Subject: Folding field drone for granules and spray

Hello,

We make battery packs and chargers for farm machinery. The contractors who buy them want an aircraft to go with them, so we would like you to design a folding, battery-powered agricultural spraying drone. It should come fitted with a 35 litre granule spreader and carry 25 kg of fertiliser or seed. The spraying gear stays on board, so that a spray tank can later take the hopper's place.

It must fly on our own pack: 52.2 V, 15.5 Ah, 6.6 kg, case 86 x 216 x 300 mm. The pack has a blade socket under an overhanging head and a sprung catch on each narrow side. It goes in and out from above by hand. We want at least five minutes of hover at full load.

Spreading should reach 60 kg a minute over a swath of about 6 m, flown 3 m up. The pilot needs to know what weight is left in the hopper. The aircraft must hold its line to a few centimetres and notice obstacles ahead and behind, in dust or at dusk.

One person loads it into a van. Folded, it may measure 1.2 m long, 0.8 m wide and 0.9 m high. Empty, with its battery, it should weigh 33 kg. Folding, changing the battery and changing the hopper must need no tools.

It works in rain, fertiliser dust and spray, and is rinsed with a garden hose. Our airframe test pulls each motor upward with 400 N, and nothing may stay bent.

We plan 10,000 a year. Pack and circuit board assembly run on our own lines; how and where the rest is made is up to you. This is a middle-priced machine: cost counts, but a day lost in the season costs our customers more.

Kind regards

# The design

## What 25 kg does to the aircraft

The brief allows 33 kg empty, so 58 kg at take-off. My parts add up to about 37 kg with wiring, so I size for 62 kg: 62 × 9.81 = 608 N, or 152 N a rotor. Each rotor should reach about 275 N (estimate), which leaves 4 × 275 / 608 = 1.8 for climbing and gusts. The 400 N pull test is harder than flight, so it sizes arms and frame.

## Layout: fold past each other, lift the payload out whole

| Question | Chosen | Rejected | Why |
|---|---|---|---|
| Rotors | four of 1,270 mm, 5.1 m² | six of 1,040 mm, 5.1 m² | Same area, but two more arms, motors, controllers and folds. Six could survive a motor failure; four can't, so the flight board keeps each flight 50 m clear of people. |
| Folding | along the flanks | straight down | An arm with its motor needs about 750 mm below a hinge only 500 to 560 mm up. |
| Arm lock | preloaded toggle | plug-in pin | 0.1 mm of play 65 mm from the hinge becomes 1 mm at the rotor. |
| Payload | hopper and spreader in one | spreader fixed to the frame | Every change would break a joint full of granules. |

Two arms must share each flank. The side beams fall 6° toward the nose, and the fold axes are canted 10° at the front and 6° at the rear. Outboard of the beam, a folded front arm runs down below it, with its tip about 350 mm above ground. The rear arm runs up above it, to about 660 mm. Rubber-lined clips on the beams hold both.

The side beams are 25 × 60 × 2 mm boxes, 270 mm apart. The weakest section has a nut hole above and below. With 400 N at a rear motor, 0.74 m away, it sees at most 296 N m / 4,080 mm³ = 73 MPa. 6061-T6 yields at about 240.

## An open arm without play

The arm is a 40 × 36 mm carbon tube. At the mouth of its root socket, 400 N × 592 mm / 2,160 mm³ gives 110 MPa, which is modest against the roughly 400 that rolled carbon tube bears.

A 10 mm pin carries the fold. On the other side of the tube, a lever and a bowed spring link press the socket against a stop, with the knee 5 mm past centre. About 1,000 N in the link, 65 mm from the pin, gives 65 N m. Against it stand the rotor's 16 N m peak reaction and 18 N m from its 6° tilt (275 N × sin 6° × 0.64 m). An eccentric pin sets the preload. A sprung hook holds the lever, and a sensor sees whether it is shut.

## Lift

| Drive | Needed | Available |
|---|---|---|
| Rotor | 7.9 N m in hover at 62 kg (estimate) | 8 N m rated, 16 peak |
| Spreader disc | 1 kg/s × 136 rad/s × (0.125 m)² = 2.1 N m | 2.9 N m rated |
| Gate | to be measured under a full hopper | 0.8 × 112 / 38 = 2.4 N m |

The rotor motors drive directly, without gears. Two 6002 bearings carry each shaft. The lower one takes the thrust, far below its static rating of about 2.8 kN, and a wave spring loads the upper one. Blades swing on sleeves between two plates, so they fold along the arm. Neighbouring rotor axes are about 1,315 mm apart, which leaves 45 mm between tips.

## A hopper that is weighed but can't jump off

Four load cells carry the whole hopper, so nothing may clamp it down. Pockets over their pads place it. A bump could still lift it off, so a sprung 8 mm pin on each beam reaches 12 mm into a recess, 1.5 mm clear of the ledge below. If 29 kg hangs at 2 g, each pin takes 285 N, and 285 × 13 / 50.3 = 74 MPa. Take out the battery, draw both knobs, turn them to park, unplug one cable, and the hopper lifts out. The 250 mm disc passes the beams with 10 mm on each side.

## From hopper to swath

Three windows open about 4,600 mm² in all. At 60 kg/min and 0.75 kg/L, granules pass at 0.29 m/s. A toothed gate turns 56° to shut them, and a stirrer at a twentieth of the disc's speed breaks bridges. The disc's edge runs at 17 m/s at 1,300 rpm.

For spraying, a lance under each motor holds a valve and a spinning atomizer. Hoses run through the arms to couplings under the beams, ready for a tank.

## Power and senses

The pack slides between two flared guides onto its connector, with 0.5 mm of play a side. Busbars lead to a power board in the tail. Each arm gets 8 mm² wires for 33 A, looped through the fold beside its hose. Controllers hang under the arms in finned cases. Radars face forward and rearward; cameras, satellite antennas and the flight board do the rest.

The flight board also holds the aircraft to 8 m/s, to 10 m above ground and inside a fence 50 m from people. If a motor fails, it stops the other three within 0.3 s. Until then they could push the empty aircraft sideways with 3 × 275 N / 37 kg = 22 m/s², which makes 8 m/s into 15 and takes it 3 m. It then falls for 1.4 s and comes down about 25 m away. At 15 m/s and a friction of 0.5 (estimate) it can slide another 23 m, 48 m in all. The 2 m left rest on a guess: stop and slide are to be tested, and must set the fence.

## What 10,000 a year makes worthwhile

| Pieces | Material | Process and what it asks |
|---|---|---|
| Beams, stay, motor mounts | aluminium 6061-T6 | extruded, sawn, drilled: constant sections |
| Skids | aluminium 6061-T6 | bent tube, 55 mm radius throughout |
| Blade clamps | aluminium 6061-T6 | blanked flat |
| Nodes, sockets, levers, leg caps, motor bases and caps, controller cases | aluminium A380 | die-cast with draft; fits machined |
| Blades, guards, lances, clips, guides, spreader | PA6-GF30 | moulded; even walls, rounded corners; the blades need a carbon-filled grade, not in the model yet |
| Nose and tail covers | ASA | moulded, 2 mm walls |
| Hopper; lid | HDPE; PP | blow-moulded, 2.5 mm; moulded |
| Gate; pinion | acetal; PA6 | moulded with teeth |
| Shafts, catch pins; rotor yokes | stainless 304; mild steel | turned |
| Latch links | stainless 420 | blanked, hardened |
| Stirrer; busbars | stainless 304; copper | blanked, the stirrer then bent |
| Seals | foam, EPDM | die-cut or moulded |

Arm tubes, motor kits, bearings, load cells, locks, drives, sensors and atomizers are bought.

## Building and servicing it

Beams and nodes are bonded and bolted first, then guides, cells, skids and boards. Each arm is finished on the bench with motor, lance and controller, then pinned to the frame and its latch set. Covers, hopper, battery and blades follow. A bent skid or damaged arm comes off with screws.

To fold, take one side at a time, front arm first. With both front arms folded, both rear arms open and battery and hopper out, the centre of gravity lies about 275 mm behind the frame's middle. The skids touch the ground only as far back as 237 mm, so the aircraft tips backward. Two heels, moulded in one with the rear radar's nylon hangers, catch it 380 mm back. They stand 12 mm off the ground and let it lean 5°, which brings the centre of gravity to about 315 mm. Each then carries about 70 N; twice that, for the jolt, gives about 20 MPa. They run down beside the drum and stay more than 50° below its axis, clear of a radar view that opens 45° downward.

## Check against the brief

| Target | Verdict |
|---|---|
| 25 kg, 35 L | 35 L met: belly 22, chest 12 and mouth 3 make about 37 L; 25 kg at 0.75 kg/L fills 33 L, but lifting it hangs on the motors' heat, to be tested |
| 60 kg/min | disc takes 2.1 of 2.9 N m; stirrer, air drag and flow to be tested |
| 6 m swath from 3 m | to be tested |
| Weight left | carried by four cells; not shown until their accuracy is tested |
| 33 kg empty | missed: about 37 kg, so 62 kg at take-off. Loading battery and hopper separately leaves one person 37 − 6.6 − 4 = 26 kg to lift; can you accept that? If not, 4 kg must come off |
| 5 min loaded hover | to be tested; 80% of 809 Wh at about 7 kW gives 5.5 min |
| Folded 1.2 × 0.8 × 0.9 m | met: about 1.0 × 0.71 × 0.80 m |
| No tools for folding, battery, hopper | met: hooks, levers, catches, knobs and one plug work by hand |
| Your pack | fits, with 0.5 mm a side; can it give the 135 A of loaded hover? |
| 400 N at a motor | to be tested; I estimate about 150 MPa in the root socket, against a yield of 160. That is too close for an estimate: calculate it with the latch's preload, and thicken the socket if need be |
| Line and obstacles | to be tested |
| Rain, dust, garden hose | to be tested; covers are vented, so boards need varnish, and no pressure washer |
| Spray gear on board | met; a tank needs its own pump and the hopper's pockets and recesses |
| Middle price | not costed; to be priced before release |
| 10,000 a year | not shown; cycle times and tool counts to be worked out |

Weak spots still open:
- Loaded hover uses nearly all the rated motor torque. The motor needs a longer stator, or the aircraft less mass.
- Blade thrust and flutter need a whirl rig before flight.
- The disc hangs 30 mm above ground, so landings need a clear spot. Can your contractors keep one? If not, the legs must grow.
- The skids have no dampers, and a hard landing bends them. If the tail comes down first, it can break a heel. A drop calculation must settle dampers and wall sizes.
- The heels hold the aircraft at rest, but have little to spare when it tips freely: its centre of gravity sinks about 5 mm before they touch, and a rise of about 5 mm carries it over them. A push or a slope can do that, so fold one side at a time. The heels must reach farther back; then the catch is to be tested.

No sensor watches the hopper locks, and this I can't accept: with the knobs left in park, a bump can throw the hopper off. Each lock needs a switch that bars take-off until its pin is in. Its seat on the lock, its lead and its input on the boards have still to be worked out. The model that follows doesn't have these switches. They hold up its release, and so does the test of the motor stop.

design.py (build123d, millimetres) builds the pieces and their assembly, and ends with product, the parts list, where each made piece names the folder of its shop programs. Its other words: bodies: what moves as one, the first standing still; joins: how the copies of a body hold; joints: a tree, each at 0 in the pose drawn; stops: copies that meet at the end of a range; loops: pins that close a linkage; couples: gears, screws, belts and cables; order: each copy with the way it comes from, and how far; show: about six seconds of the product at work; limbs: a latch, tab or flap that bends as part of its piece; carries: the load of its use; yearly: how many are made in a year; spec: the ratings, loads, sizes and flows of such a product; drives: what moves each axis; tools: tool points with their payload; balances: it walks, flies, swims or balances; unit: two parts of one bought reducer or screw; harnesses: wires and cables with their ends, holds and runs, cut to length. Part 1 of 4:

FILE: design.py
"""Folding agricultural quadcopter with a 35 L granule spreader. X forward, Y left, Z up."""
import math
from collections import defaultdict, namedtuple
from contextlib import contextmanager
from functools import cache

from build123d import *


# ---- Frame: two side beams that fall toward the nose, two cross beams, four corner nodes
BEAM_W, BEAM_H, BEAM_WALL = 25, 60, 2
BEAM_Y, BEAM_Z, BEAM_SLOPE = 147.5, 530, 6
BEAM_IN, BEAM_OUT = BEAM_Y - BEAM_W / 2, BEAM_Y + BEAM_W / 2
SPIGOT_PLAY, SPIGOT_L, TONGUE_L = 0.15, 60, 50  # spigots and tongues are bedded in epoxy and bolted
WEB_Y, WEB_T = BEAM_IN + BEAM_WALL + SPIGOT_PLAY, 4.5
CROSS_X, MITRE_X = -38, -55  # from the arm roots, outward along the aircraft
CROSS_FACE = CROSS_X + BEAM_W / 2
SPIGOT_BOLTS = [(120, 10), (91, -10)]
TONGUE_BOLTS = [(12, 12), (36, -12)]
NODE_X0, NODE_X1, NODE_TIP, NODE_WALL = -54, 44, 242, 4
FORK_GAP, FORK_H, FORK_MILLED = 54.2, 65, 207
FORK_MOUTH = [(-3, -239), (NODE_X1 - 1, -186)]
SPIGOT_ROOT, SPIGOT_FLANGE, GUSSET_XS, GUSSET_L, LEAD_IN = 5.7, 5.5, (-41, -33), 42, 1
CROSS_HALF = BEAM_IN - 2.5  # the cross beam ends on the blends of the spigots
CABLE_WAY, EDGING_T = (-23, 9, -19, 19, 10), 1.2
RIVET_NUT_D, RIVET_NUT_HEAD, RIVET_NUT_L = 6, 7, 9.5  # M4, with a small countersunk head
# Each end of the frame: arm root, turn about Z, cant of the folds, arm azimuth, cone angle, arm length, rotor roll, distance of the clip from the side beam's middle line, top and knee of the leg
End = namedtuple("End", "x z turn cant azimuth cone length roll clip leg knee")
FRONT = End(230, 501, 0, 10, 49, -3, 668, -2, 65, -28, (280, 214, 155))
REAR = End(-255, 561, 180, 6, 51, 3, 648, 6, 55, -19, (-326, 213, 142))
# Each arm: its end, the side of its fold pin, its turning sense from above, the angle of its blades to the tube
Arm = namedtuple("Arm", "name end side sense blades")
ARMS = [Arm("front right", FRONT, -1, 1, 62), Arm("front left", FRONT, 1, -1, -38), Arm("rear left", REAR, -1, 1, -60), Arm("rear right", REAR, 1, -1, 8)]

# ---- Fold and toggle latch, from the butt of the root socket: the lever turns on the node, and a link joins its knee to the socket
TUBE_D, TUBE_WALL, GLUE_GAP = 40, 2, 0.15
SOCKET_D, SOCKET_L, SOCKET_LIP, SOCKET_SCREW_X, SOCKET_BOSS = 48, 76, 4, 58, 28
FOLD_PIN, FOLD_PIN_D, EYE_D, EYE_H, BUSH_D, BUSH_L = (12, 29), 10, 24, 52, 12, 12
EYE_RIBS, EYE_RIB_H = ([(15.5, 23), (20, 26.5), (36, 6), (28.5, 6)], [(3, 24), (7, 22), (7, 6), (3, 6)]), 45  # two ribs tie the eye's ends to the sleeve
CATCH, CATCH_D, CATCH_THROW = (8, -36), 12, 0.8  # turning the eccentric catch pin sets the latch: 0.4 of spring in link and lever gives 1000 N
CATCH_HOLE, CATCH_SHANK, CATCH_SHOULDER, CATCH_END, CATCH_TOP, CATCH_NUT_Z, TOMMY_Z = 14, 8, -26, -45, 42, -33.36, 37.5
CATCH_PIN, CATCH_PIN_D = (CATCH[0], CATCH[1] + CATCH_THROW), CATCH_HOLE - 0.1
KNEE, LINK_PIVOT, LATCH_PIN_D = (130, -31), (40, -36), 6  # the knee lies 5 past centre
LEVER_KNEE, LINK_END = (KNEE[0] - CATCH[0], KNEE[1] - CATCH[1]), (LINK_PIVOT[0] - KNEE[0], LINK_PIVOT[1] - KNEE[1])
LINK_T, LINK_W, LINK_EYE, LINK_BOW, LINK_SLOT, LUG_T = 4.76, 7, 6.5, 14, 5.2, 14
LEVER_L, LEVER_H, LEVER_ROOT, LEVER_RIM, LEVER_WALL, LEVER_TIP, LEVER_BUSH_D, LEVER_BUSH_L = 145, 14, 51.4, 11.5, 3, -8.5, 14, 5
COLLAR_X0, COLLAR_X1, COLLAR_WALL = 124, 156, 2.5  # second lock: a sprung hook over the lever's tip
HOOK_T, HOOK_W, HOOK_BARB, HOOK_PLAY, HOOK_END, HOOK_SWING = 2, 12, 3.5, 0.4, -60, 9
SENSOR_SIZE, SENSOR_GAP, SENSOR_SCREWS, SENSOR_EAR = (8, 13, 30), 0.8, [(-32, -11), (-32, 11)], 3
SENSOR_X, SENSOR_FACE = COLLAR_X1 - SENSOR_EAR - SENSOR_SIZE[0] / 2, CATCH[1] + LEVER_TIP + LEVER_WALL + SENSOR_GAP
GROMMET_X, GROMMET_T, GROMMET_R, CABLE_BORE, HOSE_D, FITTING_D = 24, 10, 9, 12.6, 10, 14

# ---- Landing gear
SKID_D, SKID_WALL, SKID_R, SKID_Y = 22, 2.5, 55, 232
LEG_Y, LEG_Z = 157, -41
SKID_RUN = [(252, SKID_Y, SKID_D / 2), (160, SKID_Y, SKID_D / 2), (72, 227, 56), (-95, 227, 56), (-183, SKID_Y, SKID_D / 2), (-275, SKID_Y, SKID_D / 2)]
LEG_CAP = [(-30, -6), (-15, -60), (15, -60), (30, -6)]
LEG_SCREWS, LEG_BOLT, LEG_CAP_T, LEG_BOSS, CLAMP_GAP, CRADLE_T = [(-20.5, -15), (20.5, -15)], (0, -46), 5, 16, 0.5, 7.5
STAY_D, STAY_WALL, STAY_Z = 18, 1.5, 212
TEE_BOLTS, TEE_T, TEE_STAY_BOLT = [(-23, 19), (-20, -19), (20, 3)], 4.5, -38
TEE_BOSSES = [((0, 0), SKID_D / 2 + 4), ((TEE_STAY_BOLT, 0), STAY_D / 2 + 4)]  # cross bolts through leg and stay
DRUM_D, DRUM_L, DRUM_DROP, DRUM_SCREWS = 108, 150, 72, 11
HANGER_T, HANGER_W, HANGER_D = 3.5, 14, 26
# A heel under each hanger catches the aircraft when it tips backward: its outline, and the room between its rims
HEEL, HEEL_ROOM = [(-5, -70), (7, -84), (-60, -200), (-82, -200)], [(-5, -76), (3, -85), (-61.7, -197), (-76.7, -197)]

# ---- Arm tip, from where the rotor axis crosses the tube
MOUNT_X0, MOUNT_X1, MOUNT_TOP, MOUNT_DECK, MOUNT_W, MOUNT_SIDE = -24, 30, 26, 4, 72, 24.5
KEEL_IN, KEEL_OUT, KEEL_Z, LANCE_SCREWS, EAR_T = 8, 13, -41, [(-7, -33), (7, -33)], 3
MOTOR_SCREWS = [(x, y) for x in (-12, 12) for y in (-30, 30)]
GUARD_WELLS, HOSE_WAY, HOSE_WAY_D = (-12, 18), (-5, 0), 15
MOTOR_DOWELS, MOTOR_DOWEL = [(0, 31), (0, -31)], (3, 8)
BEARING_ID, BEARING_OD, BEARING_W, BEARING_ZS = 15, 32, 9, (33, 61)  # 6002
BEARING_SEAT, BEARING_GAP = BEARING_OD - 0.02, BEARING_ZS[1] - BEARING_ZS[0] - BEARING_W  # N7
FLOATING_SEAT, PRELOAD_ROOM, WAVE_SQUEEZE = BEARING_OD + 0.02, 2, 0.4  # the upper outer ring slides, on a wave spring
STATOR_D, STATOR_ID, STATOR_Z, STATOR_H, STATOR_SLOTS, POLES = 100, 42, 43, 28, 36, 42
BELL_D, BELL_ID, BELL_Z0, BELL_Z1, CAP_Z, HUB_Z = 110, 106, 41, 75, 78, 93
SHAFT_HEAD, YOKE_BREAK = 18, 0.4
FAN_D, FAN_Z, FAN_T, FAN_VANES, FAN_SCREW_R, FAN_SCREWS = 130, 83, 2, 24, 36, (30, 150, 270)
CLAMP_T, SLEEVE_D, SLEEVE_L, PIVOT_R, HUB_SCREW_R = 4.76, 10, 16, 36, 17
CLAMP, CLAMP_R = [(-50, -11), (0, -27), (50, -11), (50, 11), (0, 27), (-50, 11)], 13
ROOT_T, ROOT_WEB, ROOT_R, WASHER_T, PROP_D, BLADE_SWING = 12.3, 4.6, 17, 1, 1270, 121
BLADE_Z = HUB_Z + CLAMP_T + WASHER_T + ROOT_T / 2
# Blade sections: distance from the pivot, leading edge, trailing edge, thickness, pitch angle; none is thicker than solid nylon moulds
BLADE = [(22, 14, -14, 6, 0), (45, 15, -16, 6.1, 2), (80, 25, -38, 6.5, 13), (125, 34, -60, 6.5, 16), (190, 34, -62, 6.5, 16), (270, 30, -56, 6.5, 15.5), (350, 26, -48, 6.5, 14.5), (430, 21, -40, 6.5, 13.5), (500, 16, -34, 6.5, 12), (555, 9, -30, 5.4, 11), (PROP_D / 2 - PIVOT_R, -7, -27, 2.8, 10)]
ESC_X, ESC_L, ESC_W, ESC_TOP, ESC_BOTTOM, ESC_WALL = -140, 120, 58, -28, -56, 2.2
ESC_FINS, LENS_AT, LENS_D = [8 * k for k in range(-5, 6) if k != 4], (ESC_X + 32, -41), 5
ESC_EARS = [(ESC_X + x, y) for x in (-49, 49) for y in (-33, 33)]
ESC_BOARD, ESC_HOLES, ESC_BOARD_Z, ESC_THREAD = (110, 50), [(x, y) for x in (-51, 20) for y in (21, -21)], -49.5, 5.4
GAP_PAD, GAP_PAD_X, GAP_PAD_T, GAP_PAD_ROOM = (24, 32), ESC_X - 1, 1.5, 1.2  # under the bridge
SADDLE_Z, SADDLE_SCREWS, SADDLE_T, WIRE_SLOT_X, WIRE_SLOT = -26, (-140, -98), 2.5, -180, (30, 22)
ESC_GASKET_T, ESC_ENTRIES = 3, [((ESC_X - 42, 0), CABLE_BORE), ((ESC_X - 52, 0), 2.6)]  # for the arm cable and the latch's lead
GLAND_X, GLAND_T, GLAND_W, GLAND_Z = -84.5, 6, 42, -48.5
PHASE_BORES, PHASE_BORE, LANCE_BORE = [(-5.5, -36), (3.5, -36), (12.5, -36)], 6.2, ((-14, -42), 4.5)
STEM_D, STEM_BEAD, LANCE_END, VALVE_AT, VALVE_W, TANG_AT, TANG_W = 32, -76, -242, (22, -172), 22, (0, -230), 22
ATOMIZER_D, ATOMIZER_END, SPRAY_DISC_D, SPRAY_DISC_Z, SPRAY_HUB_Z = 48, -304, 80, -312, -322
SHELL = 2  # wall of guards, lances and covers
CORNER_R, RIB_R, SEAT_R = 1.5, 1, 0.7  # inside corners of mouldings: between walls of 3, at ribs and shells, round screw seats
SHUT_OFF = 3  # lean of the edges along which a mould's halves shut on each other
# Faceted skins: azimuth and elevation of each facet, and a point on it; each has its twin across the XZ plane
GUARD = [(90, 0, (0, 57, 0)), (50, 0, (50, 42, 0)), (3, 0, (81, 0, 0)), (125, 0, (-52, 46, 0)), (177, 0, (-78, 0, 0)), (90, 87, (0, 0, 39)), (8, 56, (81, 0, 11)), (172, 62, (-78, 0, 23)), (90, 40, (0, 57, 21)),
         (40, -85, (0, 0, -54)), (8, -68, (81, 0, -25)), (90, -42, (0, 57, -22))]
FAIRING = [(90, 0, (0, 20, 0)), (4, 0, (47, 0, 0)), (176, 0, (-30, 0, 0)), (4, 26, (47, 0, -158)), (176, 16, (-30, 0, -142)), (90, 12, (0, 20, -125)), (4, -40, (47, 0, -212)), (176, -12, (-30, 0, -205)), (0, 90, (0, 0, -86)), (0, -90, (0, 0, -262))]

# ---- Nose and tail covers, in the frames of their cross beams
NOSE_RIM = [(180, (-60, 0)), (90, (0, 134)), (48, (163, 110)), (6, (192, 0))]
TAIL_RIM = [(180, (-60, 0)), (90, (0, 134)), (45, (92, 116)), (5, (114, 0))]
NOSE_TOP, NOSE_FLOOR, TAIL_TOP, TAIL_FLOOR, BROW = (60, 0, 70), -102, (0, 0, 54), -76, 4
COVERS = {
    "Nose hood": [(a, BROW, (*p, 0)) for a, p in NOSE_RIM] + [(0, 90 - FRONT.cant, NOSE_TOP), (180, 45, (-57, 0, 40)), (90, 58, (0, 131, 42)), (48, 62, (162, 109, 31)), (0, 64, (190, 0, 30)), (0, -90, (0, 0, -40))],
    "Nose tub": [(a, e, (*p, 0)) for (a, p), e in zip(NOSE_RIM, (-3, -4, -15, -19))] + [(0, -90, (0, 0, NOSE_FLOOR)), (180, -40, (-57, 0, -62)), (90, -45, (0, 128, -82)), (0, -52, (164, 0, -78)), (0, 90, (0, 0, 40))],
    "Tail hood": [(a, BROW, (*p, 0)) for a, p in TAIL_RIM[:2]] + [(a, 42, (*p, 0)) for a, p in TAIL_RIM[2:]] + [(180, 90 - REAR.cant, TAIL_TOP), (0, -90, (0, 0, -40))],
    "Tail tub": [(a, e, (*p, 0)) for (a, p), e in zip(TAIL_RIM, (-4, -4, -4, -4))] + [(0, -90, (0, 0, TAIL_FLOOR)), (0, -35, (111, 0, -42)), (45, -35, (90, 114, -42)), (0, 90, (0, 0, 40))],
}
COVER_BLEND, COVER_WELL_Y, COVER_BOSS, COVER_NOTCH = 14, 60, 9, (42, 108)
COVER_POSTS = {FRONT: (122, 78), REAR: (70, 18)}
RADAR_D, RADAR_H, RADAR_X, ANTENNA_AT = 104, 158, 62, (10, 92)
RADAR_SEAMS, DRUM_SEAMS, LOUVRE, LOUVRE_XS, LOUVRE_Y = (64, 112), (-48, 48), (3.4, 20), range(10, 76, 6), 111

# ---- Boards and battery
BAY_BOARD, BAY_BOARD_Z, SPACER_L, PCB_T, TIE_POST_L, SPACER_HOLE = (162, 84), -12, 6, 1.6, 60, 6.4
BAY_CORNERS, TIE_POSTS = [(x, y) for x in (-73, 73) for y in (-8, 32)], [(36, -7), (-36, -7)]
BAY_HOLES = BAY_CORNERS + TIE_POSTS
BAY_SOCKETS = {"arm": (36, 12), "arm bus": (47, 12), "trunk": (44, -29), "cell": (68, -22), "link": (57, -35)}
ARM_BUS_PINS, LINK_PINS = 5, {1: 7, -1: 8}  # each pin-out has a JST GH size of its own (lamps 2, 12 V with CAN 4, radio 6, flight board 10); the load cells take CLIK-Mate
VOLTS, ARM_AMPS, PHASE_AMPS, PAYLOAD_AMPS = 52.2, 33, 40, 8.5
ARM_PADS_X, ARM_PAD_YS, MOTOR_PADS_X, MOTOR_PAD_YS, WIRE_HOLE = ESC_ENTRIES[0][0][0] - ESC_X, (5.3, -5.3), 26, (-7.5, 3, 13.5), 4.8
BUS_Y, BUS_W, BUS_T, BUS_LOW, BUS_HIGH = 12, 16, 1.9, 20, 40
TERMINAL_D, TERMINAL_H, TERMINAL_HOLE, DISC_SPRING_T, BOOT_T, BOOT_ROOM = 14, 6, 7.1, 1.2, 2, 6.5
BUS_FACE = CROSS_FACE + SPACER_L + PCB_T + TERMINAL_H
FLIGHT_BOARD, FLIGHT_HOLES, DAMPER_D, DAMPER_L, DAMPER_THREAD = (44, 44), [(x, y) for x in (-17, 17) for y in (-17, 17)], 8, 15, 5.5
RADIO_AT = (45, 55, NOSE_FLOOR + SHELL)
BATTERY_X, BATTERY_T, BATTERY_W, BATTERY_Z0, BATTERY_Z1, BATTERY_HEAD = -137, 86, 216, 342, 642, 620
SOCKET_T, SOCKET_W, SOCKET_SCREW_Y, SOCKET_SEAL, SOCKET_SEAL_T = 21, 64, 40, (-17, 23, -41, 41, 6), 8
GUIDE_T, GUIDE_TOP, GUIDE_LIP, GUIDE_FLARE, GUIDE_SCREW_ZS, BATTERY_CATCH_Z = 3, 596, 24, 5, (527, 555), 580
GUIDE_THROAT = GUIDE_TOP - GUIDE_FLARE / math.tan(math.radians(30))
CELL_XS, CELL_H, CELL_SCREWS, CELL_PAD, CELL_SUNK, CELL_FLANK, CELL_PLAY = (-34, 118), 20, (24, 38), (20, 14), 12, 12, 1.5
LOCK_X, LOCK_PIN_D, LOCK_STROKE, LOCK_BITE, LOCK_FLOAT = sum(CELL_XS) / 2, 8, 18, 12, 1.5  # a sprung pin on each side beam stands over a ledge of the hopper, clear of it so that the cells weigh
LOCK_L, LOCK_D, LOCK_FOOT, LOCK_FOOT_T, LOCK_SCREWS, LOCK_COLLAR, LOCK_KNOB = 42, 14, (BEAM_W, 48), 4, [(0, -18), (0, 18)], (11, 3), (21, 18)
LOCK_BACK, LOCK_AXIS = LOCK_L - BEAM_W / 2, Pos(0, 0, LOCK_D / 2) * Location(Plane.YZ)
CLIP_W, CLIP_WALL, CLIP_SCREWS, LINER_T, LINER_MOUTH = 26, 3.5, (-10, 16), 4, 36.6
COUPLING_X, CABLE_CLIP_XS, CLIP_EYE, CLIP_BORE = -30, (-95, 80), (15, 0, 14), 12.7

# ---- Hopper and spreader
HOPPER_WALL, HOPPER_BLEND, HOPPER_CREASE, HOPPER_INSIDE_R = 2.5, 18, 3, 1.6
OUTLET_X, OUTLET_D, OUTLET_BORE, OUTLET_Z = 18, 158, 146, 132
SHOULDER_Z = BEAM_Z + (BEAM_H / 2 + CELL_H) / math.cos(math.radians(BEAM_SLOPE))
BELLY_Y, RECESS_W, RECESS_DEPTH, RECESS_R = 128, 32, LOCK_BITE + 3, 6  # a recess for a lock's pin under each shoulder
BELLY = [(90, 0, (0, BELLY_Y, 0)), (3, 0, (163, 0, 0)), (177, 0, (-82, 0, 0)), (45, 0, (120, BELLY_Y, 0)), (135, 0, (-40, BELLY_Y, 0)), (90, -30, (0, BELLY_Y, 242)), (3, -31, (163, 0, 264)), (45, -36, (120, BELLY_Y, 252)), (135, -46, (-40, BELLY_Y, 204)),
         (90, -88, (0, 0, 165)), (0, 90, (0, 0, 640))]
CHEST = [(90, 0, (0, 170, 0)), (3, 0, (190, 0, 0)), (177, 0, (-89, 0, 0)), (45, 0, (138, 170, 0)), (135, 0, (-40, 170, 0)), (3, 32, (190, 0, 640)), (45, 26, (138, 170, 640)), (90, 8, (0, 170, 640)), (90, 88, (0, 0, 732)),
         (180, BEAM_SLOPE - 90, (0, 0, SHOULDER_Z))]
MOUTH_X, MOUTH, MOUTH_R, MOUTH_FLARE, MOUTH_ZS = 24, (198, 302), 76, 4, (690, 768, 772, 775, 783, 787)
LID_T, LID_SKIRT, LID_BARB, LID_TAB, GASKET_T, GASKET_SEATED = 2.5, 31, 2, (44, 16), 6, 4.1
POD_TURN, POD, POD_TOP = 175, (60, 146, -64, 46), 142
FLOOR_Z, FLOOR_T, HOUSING_TOP, FLANGE_D, GUARD_Z, FUNNEL_Z, HOUSING_GUSSETS = 96, 3, 163, 200, 88, 58, range(45, 300, 30)
WINDOW_R, WINDOW_ARC, WINDOWS, GATE_SWING, GATE_HUB = (42, 74), 48, (30, 150, 270), 56, 50
MODULE, GATE_TEETH, PINION_TEETH, GEAR_Z0, GEAR_Z1 = 1.5, 112, 38, 89.7, 95.7
PINION_X = MODULE * (GATE_TEETH + PINION_TEETH) / 2
NECK_SCREWS, NECK_SCREW_Z = (70, 150, 210, 290), 148
NECK_PLAY, NECK_STOPS, NECK_SEAL, NECK_SEAL_Z = 1.5, (65, 115, 185, 235, 305, 355), (2, 6), 154  # a foam band takes up the scatter of the blown neck
GUARD_SCREWS = [(0, 94), (-94, 0), (0, -94), (120, POD[3] + 3), (100, POD[2] - 3)]
DRIVE_D, DRIVE_TOP, DRIVE_SCREWS = 70, 184, [(x, y) for x in (-11, 11) for y in (-11, 11)]
SERVO_TAB_Z, SERVO_SCREW_YS, PAYLOAD_AT, LEAD_TURN, LEAD_Z, LEAD_SEAL, LEAD_BORE = 108, (-14, 34), (133, 12), -30, 104, 8, 5.6
SPREADER_BOARD, SPREADER_HOLES, SPREADER_BOARD_AT = (52, 38), [(-22, 15), (16, -15)], (111, -40, 131)
STIRRER_R, STIRRER_W, STIRRER_T, STIRRER_Z, STIRRER_DROP = 56, 18, 1.9, 190, 72
STIRRER_SCREWS, HORN_SCREWS, HORN_T = [(-10, 0), (10, 0)], [(-7, 0), (7, 0)], 3
DISC_RPM, STIRRER_RATIO = 1300, 20
DISC_D, DISC_Z, DISC_T, DISC_VANES, DISC_HUB_Z = 250, 30, 3, 6, 58  # the disc passes between the side beams

# ---- Threads and standard parts
PITCH = {3: 0.5, 4: 0.7, 5: 0.8, 6: 1, 8: 1.25}
CLEAR = {2.9: 3.3, 3: 3.4, 4: 4.5, 4.2: 4.7, 5: 5.5, 6: 6.2}
PILOT = {2.9: 2.3, 4.2: 3.4}
ADD, CUT, KEEP, HERE = Mode.ADD, Mode.SUBTRACT, Mode.INTERSECT, Location()
FLIP, SIDES = Rot(180, 0, 0), (1, -1)
ALONG_X, SIDE_VIEW = Location(Plane.YZ), Location(Plane.XZ)


# ======== Frames
def point(frame, *xyz):
    return (frame * Pos(*xyz)).position


def way(frame, *xyz):
    return point(frame, *xyz) - frame.position


def facing(xyz, z_dir, x_dir=None):
    return Location(Plane(xyz, x_dir=x_dir, z_dir=z_dir))


def polar(radius, angle):
    return radius * math.cos(math.radians(angle)), radius * math.sin(math.radians(angle))


def normal(azimuth, elevation):
    level, up = polar(1, elevation)
    return Vector(*polar(level, azimuth), up)


BEAM = Pos(0, 0, BEAM_Z) * Rot(0, BEAM_SLOPE, 0)
SPREADER = Pos(OUTLET_X, 0, 0) * Rot(0, 0, POD_TURN)


def bay(end):
    """Between the arm roots of one end: X outward, Z along the fold pins."""
    return Pos(end.x, 0, end.z) * Rot(0, -end.cant, 0) * Rot(0, 0, end.turn)


ROOT_Y = 195


def hinge(end, side):
    return bay(end) * Pos(0, side * ROOT_Y, 0) * Rot(0, 0, side * end.azimuth)


def root(end, side):
    return hinge(end, side) * Rot(0, -end.cone, 0)


def tip(end, side):
    return root(end, side) * Pos(end.length, 0, 0) * Rot(-side * end.roll, 0, 0)


def folded(end, side):
    pin = Pos(FOLD_PIN[0], side * FOLD_PIN[1], 0)
    return hinge(end, side) * pin * Rot(0, 0, side * (180 - end.azimuth)) * pin.inverse() * Rot(0, -end.cone, 0)


def beam_x(end, x, z):
    """Where the line at height z along the side beam crosses the plane x of a bay."""
    seen = bay(end).inverse() * BEAM
    return (x - point(seen, 0, 0, z).X) / way(seen, 1, 0, 0).X


def tongue_bolts(end):
    return [(beam_x(end, MITRE_X - back, z), z) for back, z in TONGUE_BOLTS]


def leg(end, side):
    """The top of a leg: Y up along it, Z outward."""
    top = point(bay(end), end.leg, side * LEG_Y, LEG_Z)
    up = (top - Vector(end.knee[0], math.copysign(end.knee[1], top.Y), end.knee[2])).normalized()
    across = up.cross(Vector(0, top.Y, 0)).normalized()
    return facing(top, across.cross(up), across)


def skid_points(side):
    run = [FRONT.knee, *SKID_RUN, REAR.knee]
    return [leg(FRONT, side).position, *(Vector(x, side * y, z) for x, y, z in run), leg(REAR, -side).position]


def tee(side):
    """Where the stay meets a rear leg: X outward along the stay, Y up."""
    top, up = leg(REAR, -side).position, way(leg(REAR, -side), 0, 1, 0)
    return facing(top + up * ((STAY_Z - top.Z) / up.Z), Vector(0, side, 0).cross(up), (0, side, 0))


def clip(end, side):
    """On the axis of a folded arm: Z along it, X outward, Y toward the beam's middle line."""
    arm, seen = folded(end, side), BEAM.inverse() * folded(end, side)
    rise = way(seen, 1, 0, 0).Z
    along = (math.copysign(end.clip * math.sqrt(1 - rise ** 2), rise) - seen.position.Z) / rise
    out = Vector(0, math.copysign(1, arm.position.Y), 0)
    return facing(point(arm, along, 0, 0), out.cross(way(arm, 0, 0, -rise)), out)


def clip_reach(end):
    return abs(folded(end, 1).position.Y) - BEAM_OUT


def cell(x, side):
    return BEAM * Pos(x, side * BEAM_Y, BEAM_H / 2) * Rot(0, 0, 180)


def hopper_lock(side):
    """On top of a side beam, midway between its load cells: X outward."""
    return BEAM * facing((LOCK_X, side * BEAM_Y, BEAM_H / 2), (0, 0, 1), (0, side, 0))


def side_beam_nuts(side):
    """Seats of a side beam's rivet nuts in its own frame: battery guide, arm clips, load cells, hopper lock, and the fittings under it."""
    wall = lambda out, spots: [facing((p.X, out * BEAM_W / 2, p.Z), (0, out, 0)) for p in (point(BEAM.inverse(), *s) for s in spots)]
    guide = wall(-side, [(BATTERY_X, 0, z) for z in GUIDE_SCREW_ZS])
    clips = wall(side, [point(clip(end, 1), 0, end.clip + v, 0) for end in (FRONT, REAR) for v in CLIP_SCREWS])
    cells = [Pos(x - s, 0, BEAM_H / 2) for x in CELL_XS for s in CELL_SCREWS]
    lock = [Pos(LOCK_X + along, 0, BEAM_H / 2) for _, along in LOCK_SCREWS]
    return guide + clips + cells + lock + [Pos(x, 0, -BEAM_H / 2) * FLIP for x in (COUPLING_X, *CABLE_CLIP_XS)]


def cross_beam_nuts():
    covers = [turn * Pos(CROSS_X, s * COVER_WELL_Y, BEAM_H / 2) for s in SIDES for turn in (HERE, FLIP)]
    return covers + [Pos(CROSS_X, s * SOCKET_SCREW_Y, BEAM_H / 2) for s in SIDES] + [ALONG_X * Pos(y, BAY_BOARD_Z + z, CROSS_FACE) for y, z in BAY_HOLES]


def on_facet(facet, x=None, y=0, z=None):
    """A seat on a cover's facet, Z outward and X level; the coordinate left out follows from the facet."""
    azimuth, elevation, (px, py, pz) = facet
    side = -1 if y < 0 else 1
    n = normal(side * azimuth, elevation)
    rest = n.dot(Vector(px, side * py, pz)) - n.Y * y
    spot = ((rest - n.Z * z) / n.X, y, z) if x is None else (x, y, (rest - n.X * x) / n.Z)
    return facing(spot, n, normal(side * azimuth + 90, 0))


TEE_ANGLE = math.degrees(math.asin(-way(leg(REAR, -1), 0, 1, 0).Y))
STAY = Pos(tee(1).position.X, 0, STAY_Z) * SIDE_VIEW
STAY_HALF = round(tee(1).position.Y) - 14
BAY_BOARD_AT = ALONG_X * Pos(0, BAY_BOARD_Z, CROSS_FACE + SPACER_L)
# Units on the covers: piece, seat, half the pitch of its two screws; its lead passes a hole between them
SEATS = {
    "Nose hood": [("Front radar", on_facet(COVERS["Nose hood"][4], x=RADAR_X), 30)] + [("Lamp", on_facet(COVERS["Nose hood"][2], y=s * 109, z=13), 14) for s in SIDES]
                 + [("Forward camera", on_facet(COVERS["Nose hood"][3], y=s * 45, z=12), 11) for s in SIDES],
    "Nose tub": [("Downward cameras", Pos(122, 0, NOSE_FLOOR) * FLIP * Rot(0, 0, 90), 30), ("Camera gimbal", Pos(80, 0, NOSE_FLOOR) * FLIP * Rot(0, 0, -90), 14)],
    "Tail hood": [("Satellite antenna", on_facet(COVERS["Tail hood"][4], x=ANTENNA_AT[0], y=s * ANTENNA_AT[1]) * Rot(0, 0, 90), 14) for s in SIDES],
    "Tail tub": [],
}
LEAD_HOLE, RADIO_SCREWS, TAIL_EXIT = 10, 22, (46, 0)


# ======== Features; each works on the part being built
def outline(points, radius=0):
    face = Face(Wire.make_polygon([(x, y, 0) for x, y in points]))
    face = face if face.normal_at().Z > 0 else Face(Wire.make_polygon([(x, y, 0) for x, y in points[::-1]]))
    return face.fillet_2d(radius, face.vertices()) if radius else face


def rect(x0, x1, y0, y1, radius=0):
    return outline([(x0, y0), (x1, y0), (x1, y1), (x0, y1)], radius)


def centred(length, width, radius=0, x=0, y=0):
    return rect(x - length / 2, x + length / 2, y - width / 2, y + width / 2, radius)


def both_halves(edge):
    return outline(edge + [(x, -y) for x, y in edge[::-1]])


def prism(face, z0, z1, draft=0, at=HERE, mode=ADD):
    """Extrudes a face that lies at z0 to z1, narrowing by the draft."""
    rise = Vector(0, 0, abs(z1 - z0))
    solid = Solid.extrude_taper(face, rise, draft) if draft else Solid.extrude(face, rise)
    add(at * Pos(0, 0, z0) * (solid if z1 > z0 else solid.mirror(Plane.XY)), mode=mode)


def posts(spots, d, z0, z1, draft=0, at=HERE, mode=ADD):
    """Round bosses or holes, d across at z0, narrowing by the draft toward z1."""
    high = abs(z1 - z0)
    solid = Solid.make_cone(d / 2, d / 2 - high * math.tan(math.radians(draft)), high) if draft else Solid.make_cylinder(d / 2, high)
    add([at * Pos(x, y, z0) * (HERE if z1 > z0 else FLIP) * solid for x, y in spots], mode=mode)


def post(d, z0, z1, draft=0, at=HERE, mode=ADD):
    posts([(0, 0)], d, z0, z1, draft, at, mode)


def turned(profile, at=HERE, mode=ADD):
    """Revolves a profile of (radius, z) about Z."""
    add(at * Solid.revolve(SIDE_VIEW * outline(profile), 360, Axis.Z), mode=mode)


def ring_of(solid, count, start=0, mode=ADD):
    add([Rot(0, 0, start + 360 * k / count) * solid for k in range(count)], mode=mode)


def rib(length, width, x, z0, z1, draft=1):
    with BuildPart() as p:
        prism(centred(length, width, x=x), z0, z1, draft)
    return p.part


def round_new(builder, radius):
    """Rounds the corners in which the last feature meets the piece."""
    fillet(builder.edges(Select.NEW), radius)


def at_level(builder, z):
    """The edges that lie flat at that height."""
    return builder.edges().filter_by(lambda e: all(abs((e @ t).Z - z) < 0.01 for t in (0, 0.5, 1)))


def roots(builder, z):
    """The feet of the ribs and bosses that stand free on the floor at that height."""
    floors = builder.faces().filter_by(Plane.XY).filter_by_position(Axis.Z, z - 0.01, z + 0.01)
    return ShapeList(edge for floor in floors for wire in floor.inner_wires() for edge in wire.edges())


def drilled_depth(d, depth):
    return depth + 3 * PITCH[d]


def tapped(at, d, depth):
    """A blind tapped hole that enters along -Z, with the drill's run-on and point."""
    core, deep = (d - PITCH[d]) / 2, drilled_depth(d, depth)
    turned([(0, 1), (d / 2, 1), (d / 2, -depth), (core, -depth), (core, -deep), (0, -deep - 0.6 * core)], at, CUT)


def rivet_nut_hole(at, wall):
    turned([(0, 0), (RIVET_NUT_HEAD / 2, 0), (RIVET_NUT_D / 2, (RIVET_NUT_D - RIVET_NUT_HEAD) / 2), (RIVET_NUT_D / 2, -wall - 1), (0, -wall - 1)], at, CUT)


def d_shape(d, flat):
    with BuildSketch() as s:
        Circle(d / 2)
        add(rect(-d, flat, -d, d), mode=KEEP)
    return s.face()


def faceted(facets, blend, inset=0):
    """A convex skin through its facets with all edges blended; with an inset, the room inside it."""
    core = Solid.make_box(2000, 2000, 2000, Plane((-1000, -1000, -1000)))
    for azimuth, elevation, (x, y, z) in facets:
        for side in SIDES if azimuth % 180 else (1,):
            n = normal(side * azimuth, elevation)
            core = core.split(Plane(Vector(x, side * y, z) - n * blend, z_dir=n), keep=Keep.BOTTOM)
    return core.offset_3d([], blend - inset, kind=Kind.ARC)


def gear(teeth, first, last):
    """Involute teeth first to last, tooth 0 on +X; the rest of the rim runs at the root circle."""
    pitch_r = MODULE * teeth / 2
    base, foot, top = pitch_r * math.cos(math.radians(20)), pitch_r - 1.25 * MODULE, pitch_r + MODULE
    involute = lambda r: math.tan(a := math.acos(min(base / r, 1))) - a
    half = lambda r: math.degrees((math.pi * MODULE / 2 - 0.15) / (2 * pitch_r) + involute(pitch_r) - involute(r))
    step, edges = 360 / teeth, []
    for k in range(first, last + 1):
        a, following = k * step, (k + 1 if k < last else first + teeth) * step
        edges += [Edge.make_three_point_arc(*(polar(r, a - half(r)) for r in (foot, pitch_r, top))), Edge.make_line(polar(top, a - half(top)), polar(top, a + half(top))),
                  Edge.make_three_point_arc(*(polar(r, a + half(r)) for r in (top, pitch_r, foot))),
                  Edge.make_three_point_arc(polar(foot, a + half(foot)), polar(foot, (a + following) / 2), polar(foot, following - half(foot)))]
    return Face(Wire(edges))


def mirrored(part, plane=Plane.XZ):
    with BuildPart() as p:
        add(part)
        mirror(about=plane, mode=Mode.REPLACE)
    return p.part


# ======== Frame
def side_beam(side):
    with BuildPart() as p:
        prism(outline([(beam_x(end, MITRE_X, z), z) for end, z in ((REAR, -BEAM_H / 2), (FRONT, -BEAM_H / 2), (FRONT, BEAM_H / 2), (REAR, BEAM_H / 2))]), -BEAM_W / 2, BEAM_W / 2, at=SIDE_VIEW)
        prism(centred(BEAM_W - 2 * BEAM_WALL, BEAM_H - 2 * BEAM_WALL), REAR.x, FRONT.x, at=ALONG_X, mode=CUT)
        posts(tongue_bolts(FRONT) + tongue_bolts(REAR), CLEAR[5], -BEAM_W, BEAM_W, at=SIDE_VIEW, mode=CUT)
        for at in side_beam_nuts(side):
            rivet_nut_hole(at, BEAM_WALL)
    return p.part


def make_left_beam():
    return side_beam(1)


def make_right_beam():
    return side_beam(-1)


def make_cross_beam():
    with BuildPart() as p:
        prism(centred(BEAM_W, BEAM_H, x=CROSS_X), -CROSS_HALF, CROSS_HALF, at=SIDE_VIEW)
        prism(centred(BEAM_W - 2 * BEAM_WALL, BEAM_H - 2 * BEAM_WALL, x=CROSS_X), -WEB_Y, WEB_Y, at=SIDE_VIEW, mode=CUT)
        posts([(s * y, z) for y, z in SPIGOT_BOLTS for s in SIDES], CLEAR[5], CROSS_X - BEAM_W, CROSS_FACE, at=ALONG_X, mode=CUT)
        for at in cross_beam_nuts():
            rivet_nut_hole(at, BEAM_WALL)
    return p.part


def leg_cradle(end):
    """The seat under a node in which the leg lies, cored out from the inner side."""
    seat = bay(end).inverse() * leg(end, -1)
    flat = facing((end.leg, 0, LEG_Z), (0, -1, 0), way(seat, 1, 0, 0))
    with BuildPart() as room:
        prism(outline([(-24.5, 24), (-24.5, -18), (-12, -57.5), (12, -57.5), (24.5, -18), (24.5, 24)], 4), WEB_Y, 170, 2, flat)
        prism(centred(200, 200), -NODE_WALL, 50, at=seat, mode=CUT)
        posts(LEG_SCREWS, 14, -NODE_WALL, -CLAMP_GAP - CRADLE_T, 15, seat, CUT)
        post(SKID_D + 2 * NODE_WALL, -40, 80, at=seat * SIDE_VIEW, mode=CUT)
        posts([LEG_BOLT], 15, -SKID_D / 2 - 1, -SKID_D / 2 - CRADLE_T, 15, seat, CUT)
        prism(rect(-100, 100, -FORK_H / 2 - 1.2, 50), WEB_Y, 170, -2, SIDE_VIEW, CUT)
    with BuildPart() as p:
        prism(outline([(-28, 24), (-28, -18), (-15, -61), (15, -61), (28, -18), (28, 24)], 4), WEB_Y, 170, 1, flat)
        add(room.part, mode=CUT)
        prism(centred(200, 200), -CLAMP_GAP, 50, at=seat, mode=CUT)
        post(SKID_D, -40, 80, at=seat * SIDE_VIEW, mode=CUT)
        split(bisect_by=Plane.XY.offset(-30), keep=Keep.BOTTOM)
    return p.part


def stop_wall(end):
    """The wall on which the socket's butt bears when the arm is open."""
    with BuildPart() as p:
        prism(rect(11.5, 17.5, -29, 29), WEB_Y + 1, ROOT_Y, 1, SIDE_VIEW)
        prism(centred(200, 200), 0, 50, at=bay(end).inverse() * root(end, -1) * ALONG_X, mode=CUT)
    return p.part


def node_pins(end):
    at = bay(end).inverse() * hinge(end, -1)
    return [tuple(point(at, x, -y, 0))[:2] for x, y in (FOLD_PIN, CATCH_PIN)]


def node_leg_holes(end):
    """Mouths of the three M5 holes of the leg's cap."""
    seat = bay(end).inverse() * leg(end, -1)
    return [seat * Pos(x, y, -CLAMP_GAP) for x, y in LEG_SCREWS] + [seat * Pos(*LEG_BOLT, -SKID_D / 2 + 0.5)]


SPIGOT_W, SPIGOT_H = (size - 2 * (BEAM_WALL + SPIGOT_PLAY) for size in (BEAM_W, BEAM_H))
SPIGOT_FRONT, SPIGOT_FLOOR, SPIGOT_HOLES = CROSS_X + SPIGOT_W / 2, CROSS_X - SPIGOT_W / 2 + WEB_T, [(-y, z) for y, z in SPIGOT_BOLTS]
POCKET_EDGE = [(0.6 - WEB_Y, SPIGOT_H / 2 - SPIGOT_FLANGE), (SPIGOT_L - WEB_Y - 3, SPIGOT_H / 2 - NODE_WALL)]  # the flanges grow toward the root
SPIGOT_POCKET = outline(POCKET_EDGE + [(y, -z) for y, z in POCKET_EDGE[::-1]], 4)


def spigot_pins(mode=ADD):
    posts(SPIGOT_HOLES, CLEAR[5] + 1.4, SPIGOT_FRONT, SPIGOT_FRONT - SPIGOT_W, 2, ALONG_X, mode)


def spigot():
    """Goes into the cross beam, its back a step in from the node's and its root blended all round; a side core leaves two bosses for the bolts."""
    with BuildPart() as pocket:
        prism(SPIGOT_POCKET, SPIGOT_FRONT + SPIGOT_ROOT, SPIGOT_FLOOR, 2, ALONG_X)
        posts(SPIGOT_HOLES, 13, SPIGOT_FLOOR, SPIGOT_FRONT, 2, ALONG_X, CUT)
    with BuildPart() as p:
        prism(centred(SPIGOT_W, SPIGOT_H, 3, CROSS_X), WEB_Y, WEB_Y - SPIGOT_L, 0.55, SIDE_VIEW)
        chamfer(p.edges().group_by(Axis.Y)[-1], LEAD_IN)
        prism(centred(2 * SPIGOT_W, FORK_H + 2, x=CROSS_X), WEB_Y, WEB_Y + 1, at=SIDE_VIEW)
        fillet(p.edges().group_by(Axis.Y)[2].filter_by(lambda e: abs(e.center().X - CROSS_X) < SPIGOT_W - 1 and abs(e.center().Z) < FORK_H / 2 - 1), SPIGOT_ROOT - 0.2)
        prism(rect(NODE_X0, CABLE_WAY[0] - 2, -FORK_H, FORK_H), 0, WEB_Y, at=SIDE_VIEW, mode=KEEP)
        add(pocket.part, mode=CUT)
        spigot_pins(CUT)
    return p.part


def gussets():
    """Behind the web they lead the pull of the ears into the spigot's flanges."""
    edge = [(-WEB_Y - GUSSET_L - 1, FORK_GAP / 2 + 0.7), (-WEB_Y - WEB_T - 5, 10)]
    with BuildPart() as p:
        for x in GUSSET_XS:
            prism(centred(NODE_WALL, FORK_GAP + 1, x=x), WEB_Y + 1, WEB_Y + GUSSET_L, 1, SIDE_VIEW)
        prism(both_halves(edge), NODE_X0, 0, at=ALONG_X, mode=CUT)
    return p.part


def fork_lead_in():
    """Chamfers both ears along the edge over which the arm comes in."""
    start, stop = (Vector(*corner) for corner in FORK_MOUTH)
    along, half = (stop - start).normalized(), FORK_GAP / 2 + LEAD_IN
    prism(outline([(2, -half - 1), (2, half + 1), (-6, half - 3), (-6, 3 - half)]), -12, (stop - start).length + 9, at=facing(start, along, along.cross(Vector(0, 0, 1))), mode=CUT)


@cache
def node_casting(end):
    beam = bay(end).inverse() * BEAM
    seen = lambda x, z: (point(beam, x, 0, z).X, point(beam, x, 0, z).Z)
    strip = lambda x0, x1, half: [seen(beam_x(end, x, z), z) for x, z in ((x0, -half), (x1, -half), (x1, half), (x0, half))]
    bolts, floor = [seen(x, z) for x, z in tongue_bolts(end)], WEB_Y + WEB_T
    with BuildPart() as tongue:
        prism(outline(strip(MITRE_X - TONGUE_L, NODE_X0 + 7, SPIGOT_H / 2), 2), WEB_Y, WEB_Y + SPIGOT_W, 1, SIDE_VIEW)
        prism(rect(NODE_X0 + 3, 0, -BEAM_H / 2, BEAM_H / 2), 0, NODE_TIP, at=SIDE_VIEW, mode=CUT)
        nose = MITRE_X - TONGUE_L
        prism(outline([(nose - 3, 3 - WEB_Y - SPIGOT_W), (nose + 9, -1 - WEB_Y - SPIGOT_W), (nose - 3, -1 - WEB_Y - SPIGOT_W)]), -80, 80, mode=CUT)  # lead-in
    with BuildPart() as p:
        prism(rect(NODE_X0 - 5, NODE_X1 + 5, -FORK_H / 2 - 1.2, FORK_H / 2 + 1.2), WEB_Y, NODE_TIP, 0.55, SIDE_VIEW)
        for back, depth in ((NODE_X0 + NODE_WALL, floor), (-80, ROOT_Y)):
            prism(rect(back, 80, -FORK_GAP / 2 + 0.25, FORK_GAP / 2 - 0.25), NODE_TIP, depth, 0.7, SIDE_VIEW, CUT)
        prism(rect(-80, 0, -16, 16), NODE_TIP, BEAM_OUT, 1, SIDE_VIEW, CUT)  # way for the hose
        prism(outline([(NODE_X0 - 0.5, -110), (NODE_X0 + 1, -196), (-26, -239), *FORK_MOUTH, (NODE_X1 + 0.5, -110)], 11), -50, 50, mode=KEEP)
        fork_lead_in()
        add(stop_wall(end))
        add(tongue.part)
        prism(outline(strip(MITRE_X - TONGUE_L + NODE_WALL, NODE_X0 - 1, SPIGOT_H / 2 - NODE_WALL), 2), WEB_Y + SPIGOT_W, floor, 2, SIDE_VIEW, CUT)
        posts(bolts, 13, floor, WEB_Y + SPIGOT_W, 2, SIDE_VIEW)
        add([spigot(), gussets()])
        add(leg_cradle(end))
        prism(rect(*CABLE_WAY), floor, WEB_Y, 2, SIDE_VIEW, CUT)
        posts(bolts, CLEAR[5] + 1.4, WEB_Y + SPIGOT_W, WEB_Y, 2, SIDE_VIEW, CUT)
    return p.part


@cache
def node(end):
    fold_pin, catch = node_pins(end)
    with BuildPart() as p:
        add(node_casting(end))
        for z0, z1 in ((-FORK_GAP / 2, FORK_GAP / 2), (FORK_H / 2, 40), (-40, -FORK_H / 2)):
            prism(rect(NODE_X0, NODE_X1, z0, z1), FORK_MILLED, NODE_TIP, at=SIDE_VIEW, mode=CUT)
        posts([fold_pin], FOLD_PIN_D, -36, 36, mode=CUT)
        posts([catch], CATCH_HOLE, 0, 36, mode=CUT)
        posts([catch], CATCH_SHANK + 0.1, -36, 0, mode=CUT)
        for at in node_leg_holes(end):
            post(5, 1, -CRADLE_T - 1, at=at, mode=CUT)
    return p.part


def make_front_right_node():
    return node(FRONT)


def make_front_left_node():
    return mirrored(node(FRONT))


def make_rear_left_node():
    return node(REAR)


def make_rear_right_node():
    return mirrored(node(REAR))


def make_leg_cap():
    with BuildPart() as p:
        post(SKID_D + 8, -LEG_CAP[0][1] + 0.5, -LEG_CAP[1][1] - 0.5, at=SIDE_VIEW)
        prism(outline([(-40, -6.5), (-40, -59.5), (40, -59.5), (40, -6.5)]), CLAMP_GAP, 20, 2, mode=KEEP)
        prism(outline([LEG_CAP[0], (-28, -22), (-17, -60), (17, -60), (28, -22), LEG_CAP[3]], 1.5), CLAMP_GAP, LEG_CAP_T, 2)
        posts([LEG_BOLT], 12, LEG_CAP_T, LEG_BOSS, 2)
        post(SKID_D, 0, 70, at=SIDE_VIEW, mode=CUT)
        posts(LEG_SCREWS, CLEAR[5] + 0.6, LEG_CAP_T, CLAMP_GAP, 4, mode=CUT)
        posts([LEG_BOLT], CLEAR[5] + 0.8, LEG_BOSS, SKID_D / 2 - 1, 4, mode=CUT)
    return p.part


def skid_holes(side):
    return [at * Pos(*LEG_BOLT, SKID_D / 2) for at in (leg(FRONT, side), leg(REAR, -side))]


def skid(side):
    corners = skid_points(side)
    edges, last = [], corners[0]
    for a, b, c in zip(corners, corners[1:], corners[2:]):
        u, v = (b - a).normalized(), (c - b).normalized()
        half = math.radians(u.get_angle(v)) / 2
        cut_back, crown = SKID_R * math.tan(half), b + (v - u).normalized() * SKID_R * (1 / math.cos(half) - 1)
        edges += [Edge.make_line(last, b - u * cut_back), Edge.make_three_point_arc(b - u * cut_back, crown, b + v * cut_back)]
        last = b + v * cut_back
    with BuildPart() as p:
        with BuildSketch(Plane(corners[0], z_dir=corners[1] - corners[0])):
            Circle(SKID_D / 2)
            Circle(SKID_D / 2 - SKID_WALL, mode=CUT)
        sweep(path=Wire([*edges, Edge.make_line(last, corners[-1])]))
        for at in skid_holes(side):
            post(CLEAR[5], 1, -SKID_D - 1, at=at, mode=CUT)
        post(CLEAR[4], -SKID_D, SKID_D, at=tee(side), mode=CUT)
    return p.part


def make_left_skid():
    return skid(1)


def make_right_skid():
    return skid(-1)


HANGER_BOLT = DRUM_L / 2 + HANGER_W / 2 + 1.5
STAY_HOLES = [STAY.inverse() * tee(side) * Pos(TEE_STAY_BOLT, 0, STAY_D / 2) for side in SIDES]

def make_stay():
    with BuildPart() as p:
        post(STAY_D, -STAY_HALF, STAY_HALF)
        post(STAY_D - 2 * STAY_WALL, -STAY_HALF, STAY_HALF, mode=CUT)
        posts([(0, s * HANGER_BOLT) for s in SIDES], CLEAR[4], -STAY_D, STAY_D, at=ALONG_X, mode=CUT)
        for at in STAY_HOLES:
            post(CLEAR[4], 1, -STAY_D - 1, at=at, mode=CUT)
    return p.part


def make_tee_half():
    along_leg = Rot(0, 0, TEE_ANGLE) * SIDE_VIEW
    with BuildPart() as p:
        turned([(0, -30), (SKID_D / 2 + 3.5, -29.5), (SKID_D / 2 + 3.5, 29.5), (0, 30)], along_leg)
        turned([(0, -52), (STAY_D / 2 + 3.5, -51.7), (STAY_D / 2 + 3.5, 0), (0, 0)], ALONG_X)
        split(bisect_by=Plane.XY.offset(CLAMP_GAP))
        prism(outline([(-46, -9), (-22, -29), (5, -25), (30, -2), (28, 10), (-3, 26), (-27, 27), (-46, 9)], 4), CLAMP_GAP, TEE_T, 2)
        for at, top in TEE_BOSSES:
            posts([at], 9.5, top - 4, top, 2)
            posts([at], CLEAR[4] + 0.3, top, top - 6, 2, mode=CUT)
        post(SKID_D, -40, 40, at=along_leg, mode=CUT)
        post(STAY_D, -60, 0, at=ALONG_X, mode=CUT)
        posts(TEE_BOLTS, CLEAR[4], 0, TEE_T, mode=CUT)
    return p.part


def make_tee_cap():
    return mirrored(make_tee_half(), Plane.XY)


def make_right_hanger(drilled=True):
    """Holds the rear radar; its heel reaches down and back beside the drum."""
    with BuildPart() as p:
        prism(outline([(-9, 0), (-12, -DRUM_DROP - 22), (12, -DRUM_DROP - 22), (9, 0)], 6), 0, 10, 1)
        prism(outline(HEEL, 5), 0, 10, 1)
        prism(outline([(-6, -3), (-9, -DRUM_DROP - 19), (9, -DRUM_DROP - 19), (6, -3)], 3), 10, HANGER_T, 1, mode=CUT)
        prism(outline(HEEL_ROOM, 3), 10, HANGER_T, 1, mode=CUT)
        post(HANGER_D, 0, HANGER_W, 0.6)
        post(STAY_D + 0.4, HANGER_W, 0, 0.6, mode=CUT)
        posts([(0, -DRUM_DROP + s * DRUM_SCREWS) for s in SIDES], CLEAR[4], 0, HANGER_T, mode=CUT)
        if drilled:
            posts([(0, HANGER_BOLT - DRUM_L / 2)], CLEAR[4], -HANGER_D, HANGER_D, at=ALONG_X, mode=CUT)
    return p.part


def make_left_hanger(drilled=True):
    return mirrored(make_right_hanger(drilled), Plane.YZ)


CLIP_WEB, CLIP_RIM = 2.4, 3


def arm_clip(end, drilled=True):
    """A C-shaped jaw on a webbed bracket, drafted both ways from its middle web."""
    foot, jaw = -clip_reach(end), TUBE_D / 2 + LINER_T
    bracket = [(foot + 1, end.clip - 18), (foot + 1, end.clip - 46), (-12, -jaw + 1), (-4, jaw + 1)]
    with BuildPart() as p:
        prism(outline(bracket), 0, CLIP_W / 2 - 2, 1)
        prism(Face(outline(bracket).outer_wire().offset_2d(-CLIP_RIM)), CLIP_W / 2 - 2, CLIP_WEB / 2, 1, mode=CUT)
        prism(rect(foot, foot + CLIP_WALL + 1, end.clip - 47, end.clip + 25), 0, CLIP_W / 2, 0.5)
        post(2 * (jaw + CLIP_WALL), 0, CLIP_W / 2, 1)
        in_pocket = p.edges().filter_by(lambda e: abs(e.bounding_box().min.Z - CLIP_WEB / 2) < 0.01)
        fillet(in_pocket + p.edges().sort_by_distance((foot + 2 * CLIP_WALL, bracket[0][1] + 1, CLIP_W / 4))[:1], RIB_R)
        post(2 * jaw, 0, CLIP_W / 2, -0.7, mode=CUT)
        prism(rect(11, 60, -40, 40), CLIP_W / 2, 0, 1, mode=CUT)
        mirror(about=Plane.XY)
        if drilled:
            posts([(end.clip + v, 0) for v in CLIP_SCREWS], CLEAR[4], foot - 1, foot + 6, at=ALONG_X, mode=CUT)
    return p.part


def make_front_clip():
    return arm_clip(FRONT)


def make_rear_clip():
    return arm_clip(REAR)


def make_clip_liner():
    with BuildPart() as p:
        post(TUBE_D + 2 * LINER_T, -CLIP_W / 2, CLIP_W / 2)
        post(TUBE_D, -CLIP_W / 2, CLIP_W / 2, mode=CUT)
        split(bisect_by=Plane.YZ.offset(math.sqrt(TUBE_D ** 2 - LINER_MOUTH ** 2) / 2), keep=Keep.BOTTOM)  # its lips close behind the tube
    return p.part


GUIDE_DEPTH, GUIDE_DRAFT = BEAM_IN - BATTERY_W / 2 - 0.5, 0.7


def guide_body(half, foot):
    """The outside of a guide, drafted from its back; sides and back flare at the top."""
    edge = [(half, foot), (half, GUIDE_THROAT), (half + 2 * GUIDE_FLARE, 2 * GUIDE_TOP - GUIDE_THROAT)]
    with BuildPart() as p:
        for level in (-GUIDE_LIP, GUIDE_T + 2 * GUIDE_FLARE):
            prism(outline(edge + [(-x, y) for x, y in edge[::-1]]), GUIDE_T, level, GUIDE_DRAFT)
        prism(outline([(0, -GUIDE_LIP), (0, GUIDE_T), (GUIDE_THROAT, GUIDE_T), (GUIDE_TOP, GUIDE_T + GUIDE_FLARE), (GUIDE_TOP + 0.1, GUIDE_T), (GUIDE_TOP - 0.3, -GUIDE_LIP)]), -BATTERY_T, BATTERY_T, at=ALONG_X, mode=KEEP)
    return p.part


def guide_room(half):
    """The battery's room in a guide, with round corners and a lead-in of 30 degrees."""
    lean = GUIDE_LIP * math.tan(math.radians(GUIDE_DRAFT))
    edge = [(half - 0.2, -0.2), (half + lean - 0.2, -GUIDE_LIP - 2)]
    with BuildPart() as p:
        prism(rect(-half - lean, half + lean, BATTERY_Z0 - lean, GUIDE_TOP), -GUIDE_LIP, 0, GUIDE_DRAFT)
        fillet(p.edges() - at_level(p, -GUIDE_LIP), CORNER_R)
        prism(outline(edge + [(-x, z) for x, z in edge[::-1]], CORNER_R - 0.2), -GUIDE_THROAT, -GUIDE_TOP - 1, -30, SIDE_VIEW)
    return p.part


def make_battery_guide():
    """Z runs from the battery's side out to the beam."""
    half, wells = BATTERY_T / 2 + 0.5, [(0, z) for z in GUIDE_SCREW_ZS]
    with BuildPart() as p:
        add(guide_body(half + GUIDE_T + 0.5, BATTERY_Z0 - 4.5))
        add(guide_room(half), mode=CUT)
        for side in SIDES:
            prism(centred(2.4, GUIDE_THROAT - BATTERY_Z0 - 6, x=side * 30, y=(GUIDE_THROAT + BATTERY_Z0) / 2), GUIDE_T, GUIDE_T + 5, 1)
        prism(centred(BATTERY_T + 4, 2.4, y=BATTERY_Z0 - 1), GUIDE_T, GUIDE_T + 7, 1)
        posts(wells, 20, GUIDE_T, GUIDE_DEPTH, 2)
        fillet(roots(p, GUIDE_T), RIB_R)
        posts(wells, 14, 0, GUIDE_DEPTH - GUIDE_T, 2, mode=CUT)
        fillet(at_level(p, GUIDE_DEPTH - GUIDE_T), CORNER_R)
        posts(wells, CLEAR[4], 0, GUIDE_DEPTH, mode=CUT)
        prism(rect(-12, 12, BATTERY_CATCH_Z - 12, BATTERY_CATCH_Z + 0.8, 1), 0, GUIDE_T, 1, mode=CUT)  # window for the battery's catch
    return p.part


def make_busbar():
    with BuildPart() as p:
        prism(rect(-BUS_W / 2, BUS_W / 2, BUS_LOW - 7, BUS_HIGH + 6, 2), 0, BUS_T)
        posts([(0, BUS_LOW), (0, BUS_HIGH)], CLEAR[5], 0, BUS_T, mode=CUT)
    return p.part


def boot_rim(grow):
    return rect(-BUS_Y - BUS_W / 2 - grow, BUS_Y + BUS_W / 2 + grow, BUS_LOW - 7 - grow, BUS_HIGH + 6 + grow, 1 + grow)


def make_terminal_boot():
    """Stretched over both busbars and the socket's terminals, down to the board."""
    with BuildPart() as p:
        prism(boot_rim(BOOT_T), -TERMINAL_H, BOOT_ROOM + BOOT_T, 1)
        prism(boot_rim(-0.1), -TERMINAL_H, BOOT_ROOM, 1, mode=CUT)
        prism(rect(-BOOT_T / 2, BOOT_T / 2, BUS_LOW - 8, BUS_HIGH + 7), BOOT_ROOM, 0, 1)  # wall between the poles
    return p.part


def make_socket_seal():
    """Round the battery's socket on the tail hood; the battery's head squeezes it."""
    with BuildPart() as p:
        prism(rect(*SOCKET_SEAL), 0, SOCKET_SEAL_T)
        prism(centred(SOCKET_T, SOCKET_W, 3), 0, SOCKET_SEAL_T, mode=CUT)
    return p.part


# ======== Folds and latches
def socket_lug(cone):
    x, y = LINK_PIVOT
    with BuildPart() as p:
        prism(outline([(x - 16, -18), (x - 6, y - 7), (x + 6, y - 7), (x + 14, -18)], 5), 0, 11, 0.7)
        mirror(about=Plane.XY)
        prism(centred(200, 200), -LUG_T / 2, LUG_T / 2, at=Rot(0, cone, 0), mode=KEEP)
        prism(rect(15, 65, -LINK_SLOT / 2, LINK_SLOT / 2), SOCKET_D / 2 + 2, 90, -1, Rot(0, cone, 0) * SIDE_VIEW, CUT)  # the link lies between the cheeks
    return p.part


@cache
def socket_casting(cone):
    outer = SOCKET_D / 2
    with BuildPart() as p:
        posts([FOLD_PIN], EYE_D, 0, EYE_H / 2 + 1.6, 1.2)
        posts([(SOCKET_SCREW_X, 0)], 13, 18, SOCKET_BOSS, 3)
        prism(outline([(FOLD_PIN[0], 18), (FOLD_PIN[0], 33), (66, 23), (66, 18)]), 0, 2.5, 3)
        for rim in EYE_RIBS:
            prism(outline(rim), 0, EYE_RIB_H / 2, 1.5)
        prism(centred(5, 4, x=FOLD_PIN[0], y=FOLD_PIN[1] + EYE_D / 2 - 1.9), 0, 3, 0.6)  # land for the gate
        posts([FOLD_PIN], 8.8, EYE_H / 2 + 1.6, 0, 1.5, mode=CUT)
        mirror(about=Plane.XY)
        turned([(0, 0), (outer, 0), (outer, SOCKET_L - 7), (outer + 1.5, SOCKET_L - 5), (outer + 1.5, SOCKET_L - 0.3), (TUBE_D / 2, SOCKET_L), (0, SOCKET_L)], ALONG_X)
        add(socket_lug(cone))
        turned([(0, 0), (18, 0), (16.5, 1.5), (16.7, SOCKET_LIP), (TUBE_D / 2 - 1.3, SOCKET_LIP), (TUBE_D / 2 - 0.1, SOCKET_L - 1), (TUBE_D / 2 + 1, SOCKET_L), (0, SOCKET_L)], ALONG_X, CUT)
    return p.part
